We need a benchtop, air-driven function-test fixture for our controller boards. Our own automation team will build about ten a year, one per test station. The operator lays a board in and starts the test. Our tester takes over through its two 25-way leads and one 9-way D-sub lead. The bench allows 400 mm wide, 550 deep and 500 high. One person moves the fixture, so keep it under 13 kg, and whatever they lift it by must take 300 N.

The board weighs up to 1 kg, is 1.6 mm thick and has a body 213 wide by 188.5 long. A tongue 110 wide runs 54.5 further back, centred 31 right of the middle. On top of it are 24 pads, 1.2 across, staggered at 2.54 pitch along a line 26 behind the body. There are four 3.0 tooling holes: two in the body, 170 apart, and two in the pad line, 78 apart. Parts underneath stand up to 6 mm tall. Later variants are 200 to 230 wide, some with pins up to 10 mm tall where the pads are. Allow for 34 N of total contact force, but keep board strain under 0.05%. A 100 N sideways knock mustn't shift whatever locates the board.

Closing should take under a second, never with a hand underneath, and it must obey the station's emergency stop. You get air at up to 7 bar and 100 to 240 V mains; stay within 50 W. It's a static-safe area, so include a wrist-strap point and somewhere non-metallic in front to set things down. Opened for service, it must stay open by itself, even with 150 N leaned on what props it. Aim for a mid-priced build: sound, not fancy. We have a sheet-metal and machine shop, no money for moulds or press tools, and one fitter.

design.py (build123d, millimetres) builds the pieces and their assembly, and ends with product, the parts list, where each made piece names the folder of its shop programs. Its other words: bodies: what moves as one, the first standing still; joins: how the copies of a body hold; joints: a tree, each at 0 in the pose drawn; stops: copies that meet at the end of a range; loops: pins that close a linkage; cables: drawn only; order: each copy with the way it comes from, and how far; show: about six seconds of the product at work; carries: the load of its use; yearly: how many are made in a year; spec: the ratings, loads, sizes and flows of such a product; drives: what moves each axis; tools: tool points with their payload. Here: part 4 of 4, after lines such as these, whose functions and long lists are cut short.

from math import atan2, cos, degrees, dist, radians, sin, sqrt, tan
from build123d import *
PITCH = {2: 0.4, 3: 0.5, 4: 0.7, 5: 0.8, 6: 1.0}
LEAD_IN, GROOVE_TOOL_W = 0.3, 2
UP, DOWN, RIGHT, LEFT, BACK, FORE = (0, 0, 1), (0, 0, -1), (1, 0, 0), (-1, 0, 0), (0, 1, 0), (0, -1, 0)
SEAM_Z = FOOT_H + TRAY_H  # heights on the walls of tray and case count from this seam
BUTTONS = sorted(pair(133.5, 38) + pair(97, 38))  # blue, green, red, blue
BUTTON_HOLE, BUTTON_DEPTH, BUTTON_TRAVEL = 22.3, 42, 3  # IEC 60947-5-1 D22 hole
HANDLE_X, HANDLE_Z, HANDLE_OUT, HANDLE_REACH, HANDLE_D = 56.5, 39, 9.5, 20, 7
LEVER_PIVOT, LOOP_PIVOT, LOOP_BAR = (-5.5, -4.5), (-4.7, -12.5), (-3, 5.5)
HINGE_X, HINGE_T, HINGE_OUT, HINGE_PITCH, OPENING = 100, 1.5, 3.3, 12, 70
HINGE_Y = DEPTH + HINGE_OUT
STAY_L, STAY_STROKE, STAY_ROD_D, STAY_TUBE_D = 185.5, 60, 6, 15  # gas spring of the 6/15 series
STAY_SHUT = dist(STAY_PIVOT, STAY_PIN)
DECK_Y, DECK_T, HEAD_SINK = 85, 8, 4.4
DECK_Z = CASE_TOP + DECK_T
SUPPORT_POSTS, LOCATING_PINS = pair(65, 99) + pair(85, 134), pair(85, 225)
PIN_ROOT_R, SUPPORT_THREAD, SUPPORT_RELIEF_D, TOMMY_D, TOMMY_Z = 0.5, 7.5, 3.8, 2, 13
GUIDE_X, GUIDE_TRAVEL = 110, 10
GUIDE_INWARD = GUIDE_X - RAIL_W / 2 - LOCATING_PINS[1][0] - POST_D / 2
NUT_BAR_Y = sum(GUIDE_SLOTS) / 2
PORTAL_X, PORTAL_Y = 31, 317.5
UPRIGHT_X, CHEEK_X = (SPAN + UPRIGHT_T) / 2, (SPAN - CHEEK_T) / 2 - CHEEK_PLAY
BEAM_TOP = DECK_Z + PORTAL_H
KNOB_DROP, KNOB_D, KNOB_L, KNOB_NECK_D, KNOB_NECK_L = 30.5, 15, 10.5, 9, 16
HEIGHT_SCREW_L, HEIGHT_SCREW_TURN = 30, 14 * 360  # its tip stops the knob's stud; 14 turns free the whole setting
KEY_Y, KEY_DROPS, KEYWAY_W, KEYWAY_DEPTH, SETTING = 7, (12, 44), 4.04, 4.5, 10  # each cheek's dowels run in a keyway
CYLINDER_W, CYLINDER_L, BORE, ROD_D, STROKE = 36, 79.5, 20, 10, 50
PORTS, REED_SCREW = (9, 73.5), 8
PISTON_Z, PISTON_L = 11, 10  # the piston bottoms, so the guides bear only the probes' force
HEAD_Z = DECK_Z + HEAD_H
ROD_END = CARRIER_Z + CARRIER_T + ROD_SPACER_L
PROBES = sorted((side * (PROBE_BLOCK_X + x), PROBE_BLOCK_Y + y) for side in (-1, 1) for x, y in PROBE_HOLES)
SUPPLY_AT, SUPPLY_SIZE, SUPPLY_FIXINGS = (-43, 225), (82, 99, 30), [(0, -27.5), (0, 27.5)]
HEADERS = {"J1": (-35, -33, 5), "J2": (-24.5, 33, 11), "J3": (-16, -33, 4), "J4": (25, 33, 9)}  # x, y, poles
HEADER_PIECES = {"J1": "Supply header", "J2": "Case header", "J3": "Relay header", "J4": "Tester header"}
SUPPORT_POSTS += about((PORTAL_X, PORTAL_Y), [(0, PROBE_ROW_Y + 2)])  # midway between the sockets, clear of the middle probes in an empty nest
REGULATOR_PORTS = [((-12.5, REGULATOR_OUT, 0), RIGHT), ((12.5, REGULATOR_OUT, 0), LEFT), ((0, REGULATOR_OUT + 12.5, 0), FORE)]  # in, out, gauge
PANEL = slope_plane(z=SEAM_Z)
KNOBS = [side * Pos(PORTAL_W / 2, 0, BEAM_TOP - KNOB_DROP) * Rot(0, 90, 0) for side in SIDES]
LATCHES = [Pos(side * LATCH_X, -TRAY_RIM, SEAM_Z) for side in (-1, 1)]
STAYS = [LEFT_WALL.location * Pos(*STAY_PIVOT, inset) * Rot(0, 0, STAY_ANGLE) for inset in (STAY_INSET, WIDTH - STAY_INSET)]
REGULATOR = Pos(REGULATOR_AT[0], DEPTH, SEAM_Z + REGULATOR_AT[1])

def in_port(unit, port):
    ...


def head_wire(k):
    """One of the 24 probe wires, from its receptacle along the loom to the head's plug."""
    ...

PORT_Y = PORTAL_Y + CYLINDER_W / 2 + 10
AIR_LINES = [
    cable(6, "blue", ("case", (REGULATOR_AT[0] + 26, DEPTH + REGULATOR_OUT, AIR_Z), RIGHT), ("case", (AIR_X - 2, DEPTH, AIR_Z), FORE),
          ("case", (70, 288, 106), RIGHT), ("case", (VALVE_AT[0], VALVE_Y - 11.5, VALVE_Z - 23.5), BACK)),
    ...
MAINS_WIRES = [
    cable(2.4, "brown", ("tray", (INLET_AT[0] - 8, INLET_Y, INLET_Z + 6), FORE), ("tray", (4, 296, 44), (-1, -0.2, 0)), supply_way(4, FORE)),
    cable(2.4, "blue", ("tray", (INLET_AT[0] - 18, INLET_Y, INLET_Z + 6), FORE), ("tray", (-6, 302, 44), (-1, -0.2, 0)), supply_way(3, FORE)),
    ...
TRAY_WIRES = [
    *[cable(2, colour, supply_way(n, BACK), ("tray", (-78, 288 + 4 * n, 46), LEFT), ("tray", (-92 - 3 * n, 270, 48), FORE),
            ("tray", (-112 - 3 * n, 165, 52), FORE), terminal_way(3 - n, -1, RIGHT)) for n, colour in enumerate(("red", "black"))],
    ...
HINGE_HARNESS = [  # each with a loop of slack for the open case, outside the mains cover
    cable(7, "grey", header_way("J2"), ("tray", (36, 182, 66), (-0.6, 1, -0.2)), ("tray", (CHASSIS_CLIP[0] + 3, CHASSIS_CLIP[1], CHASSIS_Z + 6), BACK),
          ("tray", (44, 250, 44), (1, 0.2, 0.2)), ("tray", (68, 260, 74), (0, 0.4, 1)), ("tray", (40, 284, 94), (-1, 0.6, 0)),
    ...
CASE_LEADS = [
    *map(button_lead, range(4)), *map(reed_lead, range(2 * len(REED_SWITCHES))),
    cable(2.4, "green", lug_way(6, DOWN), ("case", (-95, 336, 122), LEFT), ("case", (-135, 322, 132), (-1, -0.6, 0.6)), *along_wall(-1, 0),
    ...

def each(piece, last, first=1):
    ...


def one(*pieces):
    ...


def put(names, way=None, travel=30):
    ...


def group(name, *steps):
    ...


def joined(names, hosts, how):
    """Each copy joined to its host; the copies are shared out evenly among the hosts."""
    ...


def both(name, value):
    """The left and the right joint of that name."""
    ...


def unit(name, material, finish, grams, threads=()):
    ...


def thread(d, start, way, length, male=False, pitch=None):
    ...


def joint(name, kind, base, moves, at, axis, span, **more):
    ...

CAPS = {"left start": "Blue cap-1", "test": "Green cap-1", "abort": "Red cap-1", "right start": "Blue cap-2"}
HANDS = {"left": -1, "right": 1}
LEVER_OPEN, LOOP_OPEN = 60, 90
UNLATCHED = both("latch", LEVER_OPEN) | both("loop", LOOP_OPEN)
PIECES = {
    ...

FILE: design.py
    **dict.fromkeys(("Earth lug", "Strap post lug"), unit("crimp ring terminal M4", "copper", "tin", 1)),
    "Tester socket": unit("D-sub socket 9-way, solder cups", "steel", "nickel", 7),
    "Work socket": unit("D-sub socket 15-way, solder cups", "steel", "nickel", 9),
    "Test socket": unit("D-sub socket 25-way, solder cups", "steel", "nickel", 13),
    "Work connector": unit("panel connector 12-way, 5 A", "PA6", "#f3e3c6 plastic", 9),
    "Work sensor": unit("reflex light sensor with side-view sleeve, range 2 to 15, 24 V 0.5 W", "PBT", "black plastic", 8),
    "Mains inlet": unit("IEC C14 mains inlet with fuse T2A and two-pole switch, 250 V, insulated terminals", "PA6", "black plastic", 35),
    "Stop socket": unit("M8 panel socket 4-way for the emergency stop's two loops, 24 V 3 A", "brass", "nickel", 7, [thread(8, (0, 0, 0), DOWN, 11, male=True, pitch=1)]),
    "Power supply": unit("enclosed power supply 100-240 V to 24 V 2.2 A 50 W with terminal cover (LRS-50-24 type)", "aluminium", "aluminium", 230,
                         [thread(3, (x, y, 0), UP, 6) for x, y in SUPPLY_FIXINGS]),
    "DIN rail": unit("mounting rail TH35-7.5 x 90", "steel", "zinc steel", 32),
    "Two hand relay": unit("configurable two-hand safety relay, 8 tested and 4 plain inputs, self-tested dual outputs 0.4 A, 24 V 3 W, rail clip (Mosaic M1S type)",
                           "PA6", "yellow plastic", 190),
    "Work breaker": unit("electronic circuit breaker 24 V 1 A, limits at 1.8 A and trips in 0.1 s, rail clip (ESX10-T type)", "PA6", "grey plastic", 65),
    "Terminal": unit("feed-through terminal 2.5 mm2 24 A, rail clip", "PA6", "grey plastic", 8),
    "End clamp": unit("end clamp for 35 rail, rail clip", "PA6", "grey plastic", 4),
    "Terminal strip": unit("terminal strip 24-way, 5 mm pitch, 6 A", "PA6", "black plastic", 54),
    **{piece: unit(f"JST XH header with keyed plug, {HEADERS[ref][2]}-way, 3 A", "PA6", "white plastic", 1)
       for ref, piece in HEADER_PIECES.items()},
}
PIECES["Deck"]["threads"] = [thread(5, (x, y, 0), DOWN, DECK_T) for x, y in SUPPORT_POSTS]
PIECES["Support post"]["threads"] = [thread(5, (0, 0, -GROOVE_TOOL_W), DOWN, SUPPORT_THREAD - GROOVE_TOOL_W, male=True)]
HEADER_COPIES = one(*HEADER_PIECES.values())
CASE_SIDES = one("Case side left", "Case side right")


def guide_steps(n, rail, screws, extras=()):
    return [put(one(rail)), put([f"Front claw-{n}", f"Edge rest-{n}", f"Rear claw-{n}", *extras], UP), put(screws, DOWN)]


def panel_steps(panel, first, buttons):
    return [put(one(panel)), put(each("Legend plate", first + 1, first), PANEL.z_dir),
            *[put([f"{colour} button-{n}", f"{colour} cap-{n}"], PANEL.z_dir, 50) for colour, n in buttons],
            put(each("Button nut", first + 1, first), -PANEL.z_dir, 50)]


def earth_steps(last, first, outside, inside):
    return [put(each("Earth stud", last, first), outside),
            *[put(each(piece, last, first), inside) for piece in ("Toothed washer", "Earth lug", "Earth washer", "Earth nut")]]


def clinched(sheet, way, top=(), panel=(), more=()):
    """A sheet of the case gets its nuts on the press, before it is welded in."""
    nuts = [put([f"{piece}-{n}" for n in numbers], side, 5)
            for piece, numbers, side in (("Top clinch nut", top, DOWN), ("Panel clinch nut", panel, -PANEL.z_dir)) if numbers]
    return [group(sheet.lower(), put([sheet]), *nuts, *more), put([f"@{sheet.lower()}"], way)]


def upright_steps(n, upright, *extras):
    return [put(one(upright)), put(each("Upright dowel", 2 * n, 2 * n - 1), DOWN), put([f"Portal shoe-{n}"], DOWN),
            put(each("Upright screw", 2 * n, 2 * n - 1), DOWN), *[put(one(piece), BACK) for piece in extras]]


def stay_steps(n, side):
    """A gas stay goes in through the open top, before the deck."""
    ends = lambda piece: [f"{piece}-{n}", f"{piece}-{n + 2}"]
    return [put(ends("Stay screw"), (side, 0, 0)),
            *[{"put": names, "path": [[-50 * side, 0, 0], [0, 0, 150]]}
              for names in (ends("Stay post"), [f"Stay rod-{n}", f"Stay tube-{n}"], ends("Stay washer"), ends("Stay nut"))]]


CHASSIS_STEPS = [
    put(one("Chassis plate")), put(each("Chassis clinch nut", 4) + each("Standoff", 6), DOWN),
    put(one("Power supply", "DIN rail", "Chassis saddle"), UP), put(each("Supply screw", 2), DOWN),
    put(each("DIN rail screw", 2), UP), *earth_steps(5, 5, DOWN, UP),
    *[put([name], FORE, 95) for name in ["End clamp-2"] + each("Terminal", 4)[::-1] + one("Work breaker", "Two hand relay", "End clamp")],
    group("board", put(one("Relay board")), put(HEADER_COPIES, UP)), put(["@board"], UP), put(each("Board screw", 6), UP)]
SHELL_STEPS = [
    *clinched("Case front-1", None, panel=(1, 2)), put(one("Handle channel"), BACK),
    *clinched("Block side-1", BACK, (10, 12)), *clinched("Block side-2", BACK, (11, 13)), *clinched("Cross member-1", BACK, (6, 7), (3, 4)),
    *clinched("Case side left-1", LEFT, (1, 2, 4), (5,)), *clinched("Case side right-1", RIGHT, (3, 5), (6,)),
    *clinched("Case rear-1", BACK, (8, 9), more=[put(each("Rear clinch nut", 4) + each("Corner plate", 2), FORE, 10)]),
    put(each("Handle bracket", 2) + one("Handle bail"), FORE), put(each("Handle screw", 4), BACK),
    put(one("Strap post"), FORE), put(one("Strap post lug"), BACK), put(one("Strap post nut"), BACK),
    put(each("Guard post", 2) + each("Test socket", 2) + one("Air grommet"), BACK), put(each("Guard screw", 2) + one("Terminal strip"), FORE),
    group("air set", put(one("Filter regulator")),
          group("gauge", put(one("Gauge tee")), put(one("Pressure switch"), RIGHT), put(one("Pressure gauge"), UP)), put(["@gauge"], BACK),
          put(one("Shutoff valve"), LEFT), put(one("Regulator fitting"), RIGHT)),
    put(["@air set"], BACK), put(each("Regulator screw", 2), FORE),
    group("valve", put(one("Solenoid valve")), put(one("Valve fitting", "Return regulator"), UP), put(one("Valve elbow"), DOWN), put(each("Silencer", 2), DOWN)),
    put(["@valve"], FORE), put(each("Rear screw", 2) + each("Screw lock", 6, 3) + each("Valve screw", 2), BACK), put(each("Rear nut", 8), FORE),
    *earth_steps(7, 6, BACK, FORE), put(["Earth saddle-2"], FORE), put(each("Case saddle", 2), RIGHT), put(each("Case saddle", 4, 3), LEFT),
    group("left panel", *panel_steps("Button panel left", 1, [("Blue", 1), ("Green", 1)])), put(["@left panel"], PANEL.z_dir, 60),
    group("right panel", *panel_steps("Button panel right", 3, [("Red", 1), ("Blue", 2)])), put(["@right panel"], PANEL.z_dir, 60),
    put(each("Panel screw", 6), PANEL.z_dir)]
WINDOW_STEPS = [
    put(one("Window bracket")), put(one("Window block"), UP), put(each("Window block screw", 4), DOWN),
    put(one("Window bar", "Window bush", "Work connector", "Work socket"), UP),
    put(each("Window bar screw", 2) + one("Window bush screw") + each("Connector screw", 4), UP)]
DECK_STEPS = [
    put(one("Deck")), put(each("Support post", 5) + each("Locating pin", 2) + each("Entry dowel", 2) + one("Cable bush", "Loom bush", "Blanking plug"), UP),
    put(each("Pilot socket", 2) + each("Entry block", 2), UP), put(each("Loom saddle", 2), DOWN), put(each("Entry screw", 2), UP),
    *[put([f"Loom socket-{n}", f"Loom plug-{n}"], RIGHT, 20) for n in (1, 2)],
    group("window unit", *WINDOW_STEPS), put(["@window unit"], DOWN), put(each("Bracket screw", 4), DOWN)]
LEFT_GUIDE_STEPS = guide_steps(1, "Guide rail left", each("Guide screw", 6))
RIGHT_GUIDE_STEPS = [*guide_steps(2, "Guide rail right", each("Guide screw", 14, 7), one("End stop", "Work sensor")), put(each("Sensor screw", 2), UP)]
TOP_STEPS = [
    put(["Toothed washer-8"], UP), put(each("Deck screw", 8) + one("Deck earth screw"), UP),
    group("front block", put(one("Nose plate")), put(one("Top plate"), UP), put(each("Top plate screw", 4), DOWN)),
    put(["@front block"], UP), put(each("Nose screw", 4), UP),
    put(one("Fascia"), FORE), put(each("Fascia screw", 2), FORE)]
FRAME_STEPS = [
    put(one("Beam")), put(one("Cylinder", "Piston rod"), UP, 80), put(each("Cylinder washer", 4), UP), put(each("Cylinder screw", 4), UP, 90),
    put(each("Guide shaft", 2) + each("Cheek", 2), DOWN), put(each("Shaft screw", 2) + each("Beam screw", 4), UP),
    put(each("Cheek dowel", 2), LEFT), put(each("Cheek dowel", 4, 3), RIGHT),
    put(each("Reed switch", 2), UP, 90), put(["Reed switch-3"], UP, 40),
    put(each("Reed screw", 3) + one("Pilot check valve", "Flow control"), BACK), put(one("Air branch"), DOWN, 10)]
CARRIER_STEPS = [
    group("carrier", put(one("Carrier")), put(each("Ball bushing", 2), UP), put(each("Bushing screw", 4), UP),
          put(each("Head spacer", 4), DOWN), put(each("Upper spacer screw", 4), UP)),
    put(one("Rod spacer"), DOWN), put(["@carrier"], DOWN, 40), put(one("Floating collar"), DOWN), put(one("Rod screw"), DOWN),
    group("probe head", put(one("Head plate")), put(each("Probe block dowel", 4), UP), put(each("Push finger", 4) + each("Pilot pin", 2), DOWN),
          put(each("Probe block", 2), UP), put(each("Probe block screw", 4), UP), put(each("Receptacle", len(PROBES)), DOWN, 45), put(each("Probe", len(PROBES)), DOWN)),
    put(["@probe head"], DOWN, 40), put(each("Lower spacer screw", 4), DOWN), {"put": one("Loom tie"), "in_place": "tied"}]

LEFT_UPRIGHT_STEPS, RIGHT_UPRIGHT_STEPS = upright_steps(1, "Upright left", "Bumper post", "Buffer"), upright_steps(2, "Upright right")
PORTAL_STEPS = [  # each upright is dowelled to the deck by itself; the frame then slides down their keyways
    group("left upright", *LEFT_UPRIGHT_STEPS), put(["@left upright"], UP, 60), group("right upright", *RIGHT_UPRIGHT_STEPS), put(["@right upright"], UP, 60),
    put(each("Shoe screw", 4), UP), group("press", *FRAME_STEPS, *CARRIER_STEPS), put(["@press"], UP, 170),
    *[put(names, way) for n, way in ((1, LEFT), (2, RIGHT)) for names in ([f"Knob washer-{n}"], [f"Knob stud-{n}", f"Knob-{n}"])],
    put(each("Height screw", 2), UP)]
ORDER = [
    put(one("Base tray")), put(each("Tray clinch nut", 4), FORE), put(each("Corner rivet", 4), LEFT), put(each("Corner rivet", 8, 5), RIGHT),
    put(each("Pillar", 4), UP), put(each("Rubber foot", 4), DOWN), put(each("Foot screw", 4), DOWN),
    put(one("Tester socket"), BACK), put(each("Screw lock", 2), BACK), put(each("Tray nut", 4, 3), FORE),
    put(one("Mains inlet", "Stop socket"), BACK, 40), put(each("Inlet screw", 2), BACK),
    put(each("Tray nut", 2) + one("Stop socket nut"), FORE), *earth_steps(4, 1, BACK, FORE), put(one("Earth saddle"), UP),
    group("chassis", *CHASSIS_STEPS), put(["@chassis"], UP, 60), put(each("Chassis screw", 4), UP),
    put(one("Mains cover"), UP, 60), put(each("Toothed washer", 10, 9), UP), put(each("Cover screw", 2), UP),
    group("case", *SHELL_STEPS), put(["@case"], UP, 120), *[put([f"Tray leaf-{n}", f"Case leaf-{n}"], BACK) for n in (1, 2)],
    put(each("Tray leaf screw", 4) + each("Case leaf screw", 4), BACK),
    *stay_steps(1, -1), *stay_steps(2, 1),
    *[put([f"Latch {part}-{n}" for part in ("base", "lever", "loop", "keeper")], FORE) for n in (1, 2)],
    put(each("Latch rivet", 4) + each("Keeper rivet", 4), BACK, 8),
    group("deck", *DECK_STEPS, group("left guide", *LEFT_GUIDE_STEPS), put(["@left guide"], UP), group("right guide", *RIGHT_GUIDE_STEPS),
          put(["@right guide"], UP), put(each("Nut bar", 2), DOWN), put(each("Clamp washer", 4), UP), put(each("Clamp screw", 4), UP)),
    put(["@deck"], UP, 40), *TOP_STEPS, *PORTAL_STEPS]


def named_in(*steps):
    """The copies that these steps fit."""
    return [name for step in steps for name in (named_in(*step["steps"]) if "steps" in step else step["put"]) if name[0] != "@"]


product = {
    "name": "Benchtop air-driven function-test fixture",
    "yearly": 10,
    "pieces": PIECES,
    "bodies": {
        "tray": one("Base tray"),
        "case": [name for name in named_in(*SHELL_STEPS, *DECK_STEPS, *TOP_STEPS, *LEFT_UPRIGHT_STEPS, *RIGHT_UPRIGHT_STEPS) if name not in [*CAPS.values(), "Handle bail-1"]]
        + each("Shoe screw", 4) + each("Case leaf", 2) + each("Case leaf screw", 4) + each("Latch keeper", 2) + each("Keeper rivet", 4)
        + [f"Stay {part}-{n}" for part in ("screw", "post", "washer", "nut") for n in (3, 4)],
        **{f"{hand} stay": [f"Stay rod-{n}"] for n, hand in enumerate(HANDS, 1)},
        **{f"{hand} stay tube": [f"Stay tube-{n}"] for n, hand in enumerate(HANDS, 1)},
        "frame": [name for name in named_in(*FRAME_STEPS) if name != "Piston rod-1"] + each("Knob washer", 2),
        "head": one("Piston rod") + named_in(*CARRIER_STEPS),
        "left guide": named_in(*LEFT_GUIDE_STEPS) + one("Nut bar") + each("Clamp washer", 2) + each("Clamp screw", 2),
        "right guide": named_in(*RIGHT_GUIDE_STEPS) + ["Nut bar-2"] + each("Clamp washer", 4, 3) + each("Clamp screw", 4, 3),
        "handle": one("Handle bail"),
        **{f"{hand} knob": [f"Knob stud-{n}", f"Knob-{n}"] for n, hand in enumerate(HANDS, 1)},
        **{f"{hand} height screw": [f"Height screw-{n}"] for n, hand in enumerate(HANDS, 1)},
        **{f"{hand} latch": [f"Latch lever-{n}"] for n, hand in enumerate(HANDS, 1)},
        **{f"{hand} loop": [f"Latch loop-{n}"] for n, hand in enumerate(HANDS, 1)},
        **{name: [cap] for name, cap in CAPS.items()},
    },
    "joins": [
        # Channel and corner plates are spot welded on; the case is TIG welded in a jig, then painted.
        # Both ends of the rear wall's lower flange are welded to the side walls, and dressed flush with their lower edges.
        ["Handle channel-1", "Case front-1", "weld"], *joined(each("Corner plate", 2), one("Case rear"), "weld"),
        *joined(each("Corner plate", 2), CASE_SIDES, "weld"),
        *[[side, wall, "weld"] for side in CASE_SIDES for wall in one("Case front", "Case rear", "Cross member", "Handle channel")],
        *[[side, wall, "weld"] for side in each("Block side", 2) for wall in one("Case front", "Cross member")],
        *joined(each("Top clinch nut", 13), CASE_SIDES[:1] + 2 * CASE_SIDES + 2 * one("Cross member") + 2 * one("Case rear") + 2 * each("Block side", 2), "press"),
        *joined(each("Panel clinch nut", 6), 2 * one("Case front") + 2 * one("Cross member") + CASE_SIDES, "press"),
        *joined(each("Rear clinch nut", 4) + each("Earth stud", 7, 6), one("Case rear"), "press"),
        *joined(each("Tray clinch nut", 4) + each("Earth stud", 4), one("Base tray"), "press"),
        *joined(each("Chassis clinch nut", 4) + each("Standoff", 6) + ["Earth stud-5"], one("Chassis plate"), "press"),
        *joined(each("Locating pin", 2) + each("Pilot socket", 2) + each("Entry dowel", 2) + one("Blanking plug"), one("Deck"), "press"),
        *joined(one("Cable bush", "Loom bush"), one("Deck"), "snap"),
        *joined(each("Upright dowel", 4), one("Upright left", "Upright right"), "press"),
        *joined(each("Cheek dowel", 4), each("Cheek", 2), "press"),
        *joined(each("Probe block dowel", 4) + each("Push finger", 4) + each("Pilot pin", 2), one("Head plate"), "press"),
        *joined(each("Receptacle", len(PROBES)), each("Probe block", 2), "press"),
        # Each probe is held by its receptacle's detents, and pulls out for service
        *joined(each("Probe", len(PROBES)), each("Receptacle", len(PROBES)), "press"),
        ["Air branch-1", "Flow control-1", "press"],
        *joined(each("Terminal", 4) + each("End clamp", 2) + one("Two hand relay", "Work breaker"), one("DIN rail"), "clamp"),
        *joined(HEADER_COPIES, one("Relay board"), "solder"),
        *joined(each("Case saddle", 4), CASE_SIDES, "glue"),
        ["Chassis saddle-1", "Chassis plate-1", "glue"], *joined(each("Earth saddle", 2), one("Base tray", "Case rear"), "glue"),
        *joined(each("Loom saddle", 2), one("Deck"), "glue"), *joined(each("Loom socket", 2), each("Loom saddle", 2), "clamp"),
        ["Loom tie-1", "Head spacer-3", "tie"],
        # Support posts and the screws of rod, shafts, head and handle go in with threadlocker, which is not listed
    ],
    "joints": [
        # The gas stays bear 7.7 of the shut case's 10.4 N m and balance it at 18 degrees; open, it stands on both guard posts.
        joint("service", "hinge", "tray", "case", (0, HINGE_Y, SEAM_Z), LEFT, [0, OPENING], after=UNLATCHED),
        *[joint(f"{hand} stay", "hinge", "tray", f"{hand} stay", stay.position, LEFT, None) for hand, stay in zip(HANDS, STAYS)],
        *[joint(f"{hand} stay tube", "slide", f"{hand} stay", f"{hand} stay tube", stay.position, stay.x_axis.direction, [0, STAY_L - STAY_SHUT], after=UNLATCHED)
          for hand, stay in zip(HANDS, STAYS)],
        # At 0.3 N m the two knobs hold 100 N; the probes push the frame up with 19 N. The height screws stop it under a harder push.
        joint("portal setting", "slide", "case", "frame", (PORTAL_X, PORTAL_Y, BEAM_TOP - KNOB_DROP), UP, [0, SETTING],
              after=both("knob", 360) | both("height screw", HEIGHT_SCREW_TURN), holds_by=["Cheek-2", "Upright right-1"]),
        joint("press", "slide", "frame", "head", (PORTAL_X, PORTAL_Y, ROD_END), UP, [0, STROKE]),
        *[joint(f"{hand} knob", "screw", "frame", f"{hand} knob", knob.position, (side, 0, 0), [0, 360], pitch=PITCH[6]) for (hand, side), knob in zip(HANDS.items(), KNOBS)],
        *[joint(f"{hand} height screw", "screw", "case", f"{hand} height screw", (PORTAL_X + side * UPRIGHT_X, PORTAL_Y, BEAM_TOP), UP,
                [0, HEIGHT_SCREW_TURN], pitch=PITCH[5]) for hand, side in HANDS.items()],
        *[joint(f"{hand} guide", "slide", "case", f"{hand} guide", (side * GUIDE_X, NUT_BAR_Y, DECK_Z), (side, 0, 0), [-GUIDE_INWARD, GUIDE_TRAVEL],
                holds_by=[f"Guide rail {hand}-1", "Deck-1"]) for hand, side in HANDS.items()],
        joint("handle", "hinge", "case", "handle", (0, -HANDLE_OUT, SEAM_Z + HANDLE_Z), LEFT, [0, 180], holds_by="hand"),
        *[joint(f"{hand} latch", "hinge", "tray", f"{hand} latch", (latch * Pos(0, *LEVER_PIVOT)).position, LEFT, [0, LEVER_OPEN],
                after={f"{hand} loop": LOOP_OPEN}, holds_by="hand") for hand, latch in zip(HANDS, LATCHES)],
        *[joint(f"{hand} loop", "hinge", f"{hand} latch", f"{hand} loop", (latch * Pos(0, *LOOP_PIVOT)).position, RIGHT, [0, LOOP_OPEN], holds_by="hand")
          for hand, latch in zip(HANDS, LATCHES)],
        *[joint(name, "slide", "case", name, PANEL.from_local_coords(at), -PANEL.z_dir, [0, BUTTON_TRAVEL]) for name, at in zip(CAPS, BUTTONS)],
    ],
    "loops": [{"between": [f"{hand} stay tube", "case"], "at": list((stay * Pos(STAY_SHUT, 0)).position), "axis": list(RIGHT)} for hand, stay in zip(HANDS, STAYS)],
    "stops": [
        {"joint": "service", "at": 0, "between": ["Case front-1", "Base tray-1"]},
        {"joint": "service", "at": OPENING, "between": ["Stay tube-1", "Stay rod-1"]},
        *[{"joint": "press", "at": at, "between": ["Piston rod-1", "Cylinder-1"]} for at in (0, STROKE)],
        {"joint": "portal setting", "at": 0, "between": ["Cheek dowel-2", "Upright left-1"]},
        {"joint": "portal setting", "at": SETTING, "between": ["Knob stud-1", "Upright left-1"]},
        *[{"joint": f"{hand} guide", "at": -GUIDE_INWARD, "between": [f"Guide rail {hand}-1", f"Locating pin-{n}"]} for n, hand in enumerate(HANDS, 1)],
        *[{"joint": f"{hand} guide", "at": GUIDE_TRAVEL, "between": [f"Nut bar-{n}", f"Case side {hand}-1"]} for n, hand in enumerate(HANDS, 1)],
    ],
    # Downward, the 20 bore gives 126 N at 0.4 MPa and 157 N at 0.5 MPa; 24 probes at 0.8 N ask 19 N.
    "drives": [{"joint": "press", "by": ["Cylinder-1", "Piston rod-1"], "rated": 126, "peak": 157, "speed": 80}],
    "tools": [{"on": "Head plate-1", "at": [PORTAL_X, PORTAL_Y, HEAD_Z], "payload_kg": 3.4}],
    # Mains, 100 to 240 V, 1 A: fused and switched inlet to the supply, under the screwed cover. Earth goes to a stud of the tray;
    # three more feed supply, chassis and case, one wire each. Toothed washers bond the cover and the deck.
    # 24 V, 2.2 A: supply, rail terminals, J1. The controls, 0.35 A, lie behind the relay board's 0.63 A fuse.
    # Safety relay, tested inputs, all by the yellow leads: make and break contacts of both blue buttons, both loops of the
    # outside emergency stop (nothing runs without it), and both down switches, 10 mA each.
    # Its plain inputs: the red button's break contact, and K2 for the tester's end of test (J3).
    # Valve coil, 0.1 A: only from the safety relay's first output, by the yellow harness. That comes on with both blue buttons
    # within 0.5 s, and stays on without them only while both down switches are closed. These must have been open at the start
    # and agree within 0.5 s, or the relay locks out. Stop, red button or end of test drop it until both buttons are pressed anew.
    # Work power, 24 V 1 A: from J1 through the electronic breaker and back, K1, J2, grey harness, then two ways of each in-line plug; two probes take it
    # to the board. K1, 21 mA, is pulled through the pressure switch by the safety relay's second output, with the head down.
    # Up switch, pressure switch, work sensor, green button and both lamps: terminal strip, grey harness, J2.
    # The other 22 probes go to the upper 25-way socket. The window's two sockets serve the daily check with the nest empty:
    # they bring out work power and the lower 25-way socket's lines. The tester's start, done, pass and fail: 9-way socket, J4.
    "cables": [*map(head_wire, range(len(PROBES))), *AIR_LINES, *MAINS_WIRES, *TRAY_WIRES, *HINGE_HARNESS, *CASE_LEADS],
    "order": ORDER,
    "show": [
        {"move": {"press": STROKE, **both("knob", 360), **both("height screw", HEIGHT_SCREW_TURN)}, "seconds": 0.7},
        {"move": {"portal setting": SETTING, **both("guide", GUIDE_TRAVEL)}, "seconds": 0.4},
        {"move": {"portal setting": 0, **both("guide", 0)}, "seconds": 0.4},
        {"move": both("knob", 0) | both("height screw", 0), "seconds": 0.3},
        {"move": both("start", BUTTON_TRAVEL), "seconds": 0.2},
        {"move": {"press": 0}, "seconds": 0.7},
        {"move": {"test": BUTTON_TRAVEL, **both("start", 0)}, "seconds": 0.2},
        {"move": {"test": 0}, "seconds": 0.2},
        {"light": True, "seconds": 0.5},
        {"move": {"press": STROKE}, "seconds": 0.7},
        {"move": UNLATCHED, "seconds": 0.3},
        {"move": {"service": OPENING}, "seconds": 1},
        {"move": {"service": 0}, "seconds": 1},
        {"move": dict.fromkeys(UNLATCHED, 0), "seconds": 0.3},
    ],
    "carries": [{"on": each("Support post", 4) + each("Edge rest", 2), "newtons": 10}, {"on": each("Pilot socket", 2) + ["Support post-5"], "newtons": 157}],
    "spec": {
        "grams": 11000,
        "volts": 100, "watts": 50,  # 12 W of it warm the case, by about 6 K
        "loads": [{"on": "Handle bail-1", "newtons": 300, "way": list(FORE)}, {"on": "Guard post-1", "newtons": 150, "way": list(UP)},
                  {"on": "Pilot socket-1", "newtons": 100, "way": list(BACK)}, {"in": "Cylinder-1", "bar": 7}],
        # Through the air set; from the valve's two lines to the chambers over and under the piston.
        "flows": [{"of": "air", "bar": 5, "in": list(start), "out": list(end)} for start, end in (
            [(in_port(REGULATOR, port) * Pos(0, 0, reach)).position for port, reach in zip(REGULATOR_PORTS, (30, 13))],
            [(PORTAL_X + 10, PORT_Y, BEAM_TOP + PORTS[1] - 28), (PORTAL_X, PORTAL_Y, BEAM_TOP + PISTON_Z + PISTON_L + 10)],
            [(PORTAL_X, PORT_Y, BEAM_TOP + PORTS[0] - 11), (PORTAL_X, PORTAL_Y + 7.5, BEAM_TOP + PISTON_Z - 0.5)])],
        "work": [{"drive": "press", "by": "fluid", "out": "press", "travel": STROKE, "newtons": 34, "rated": 126}],
    },
}
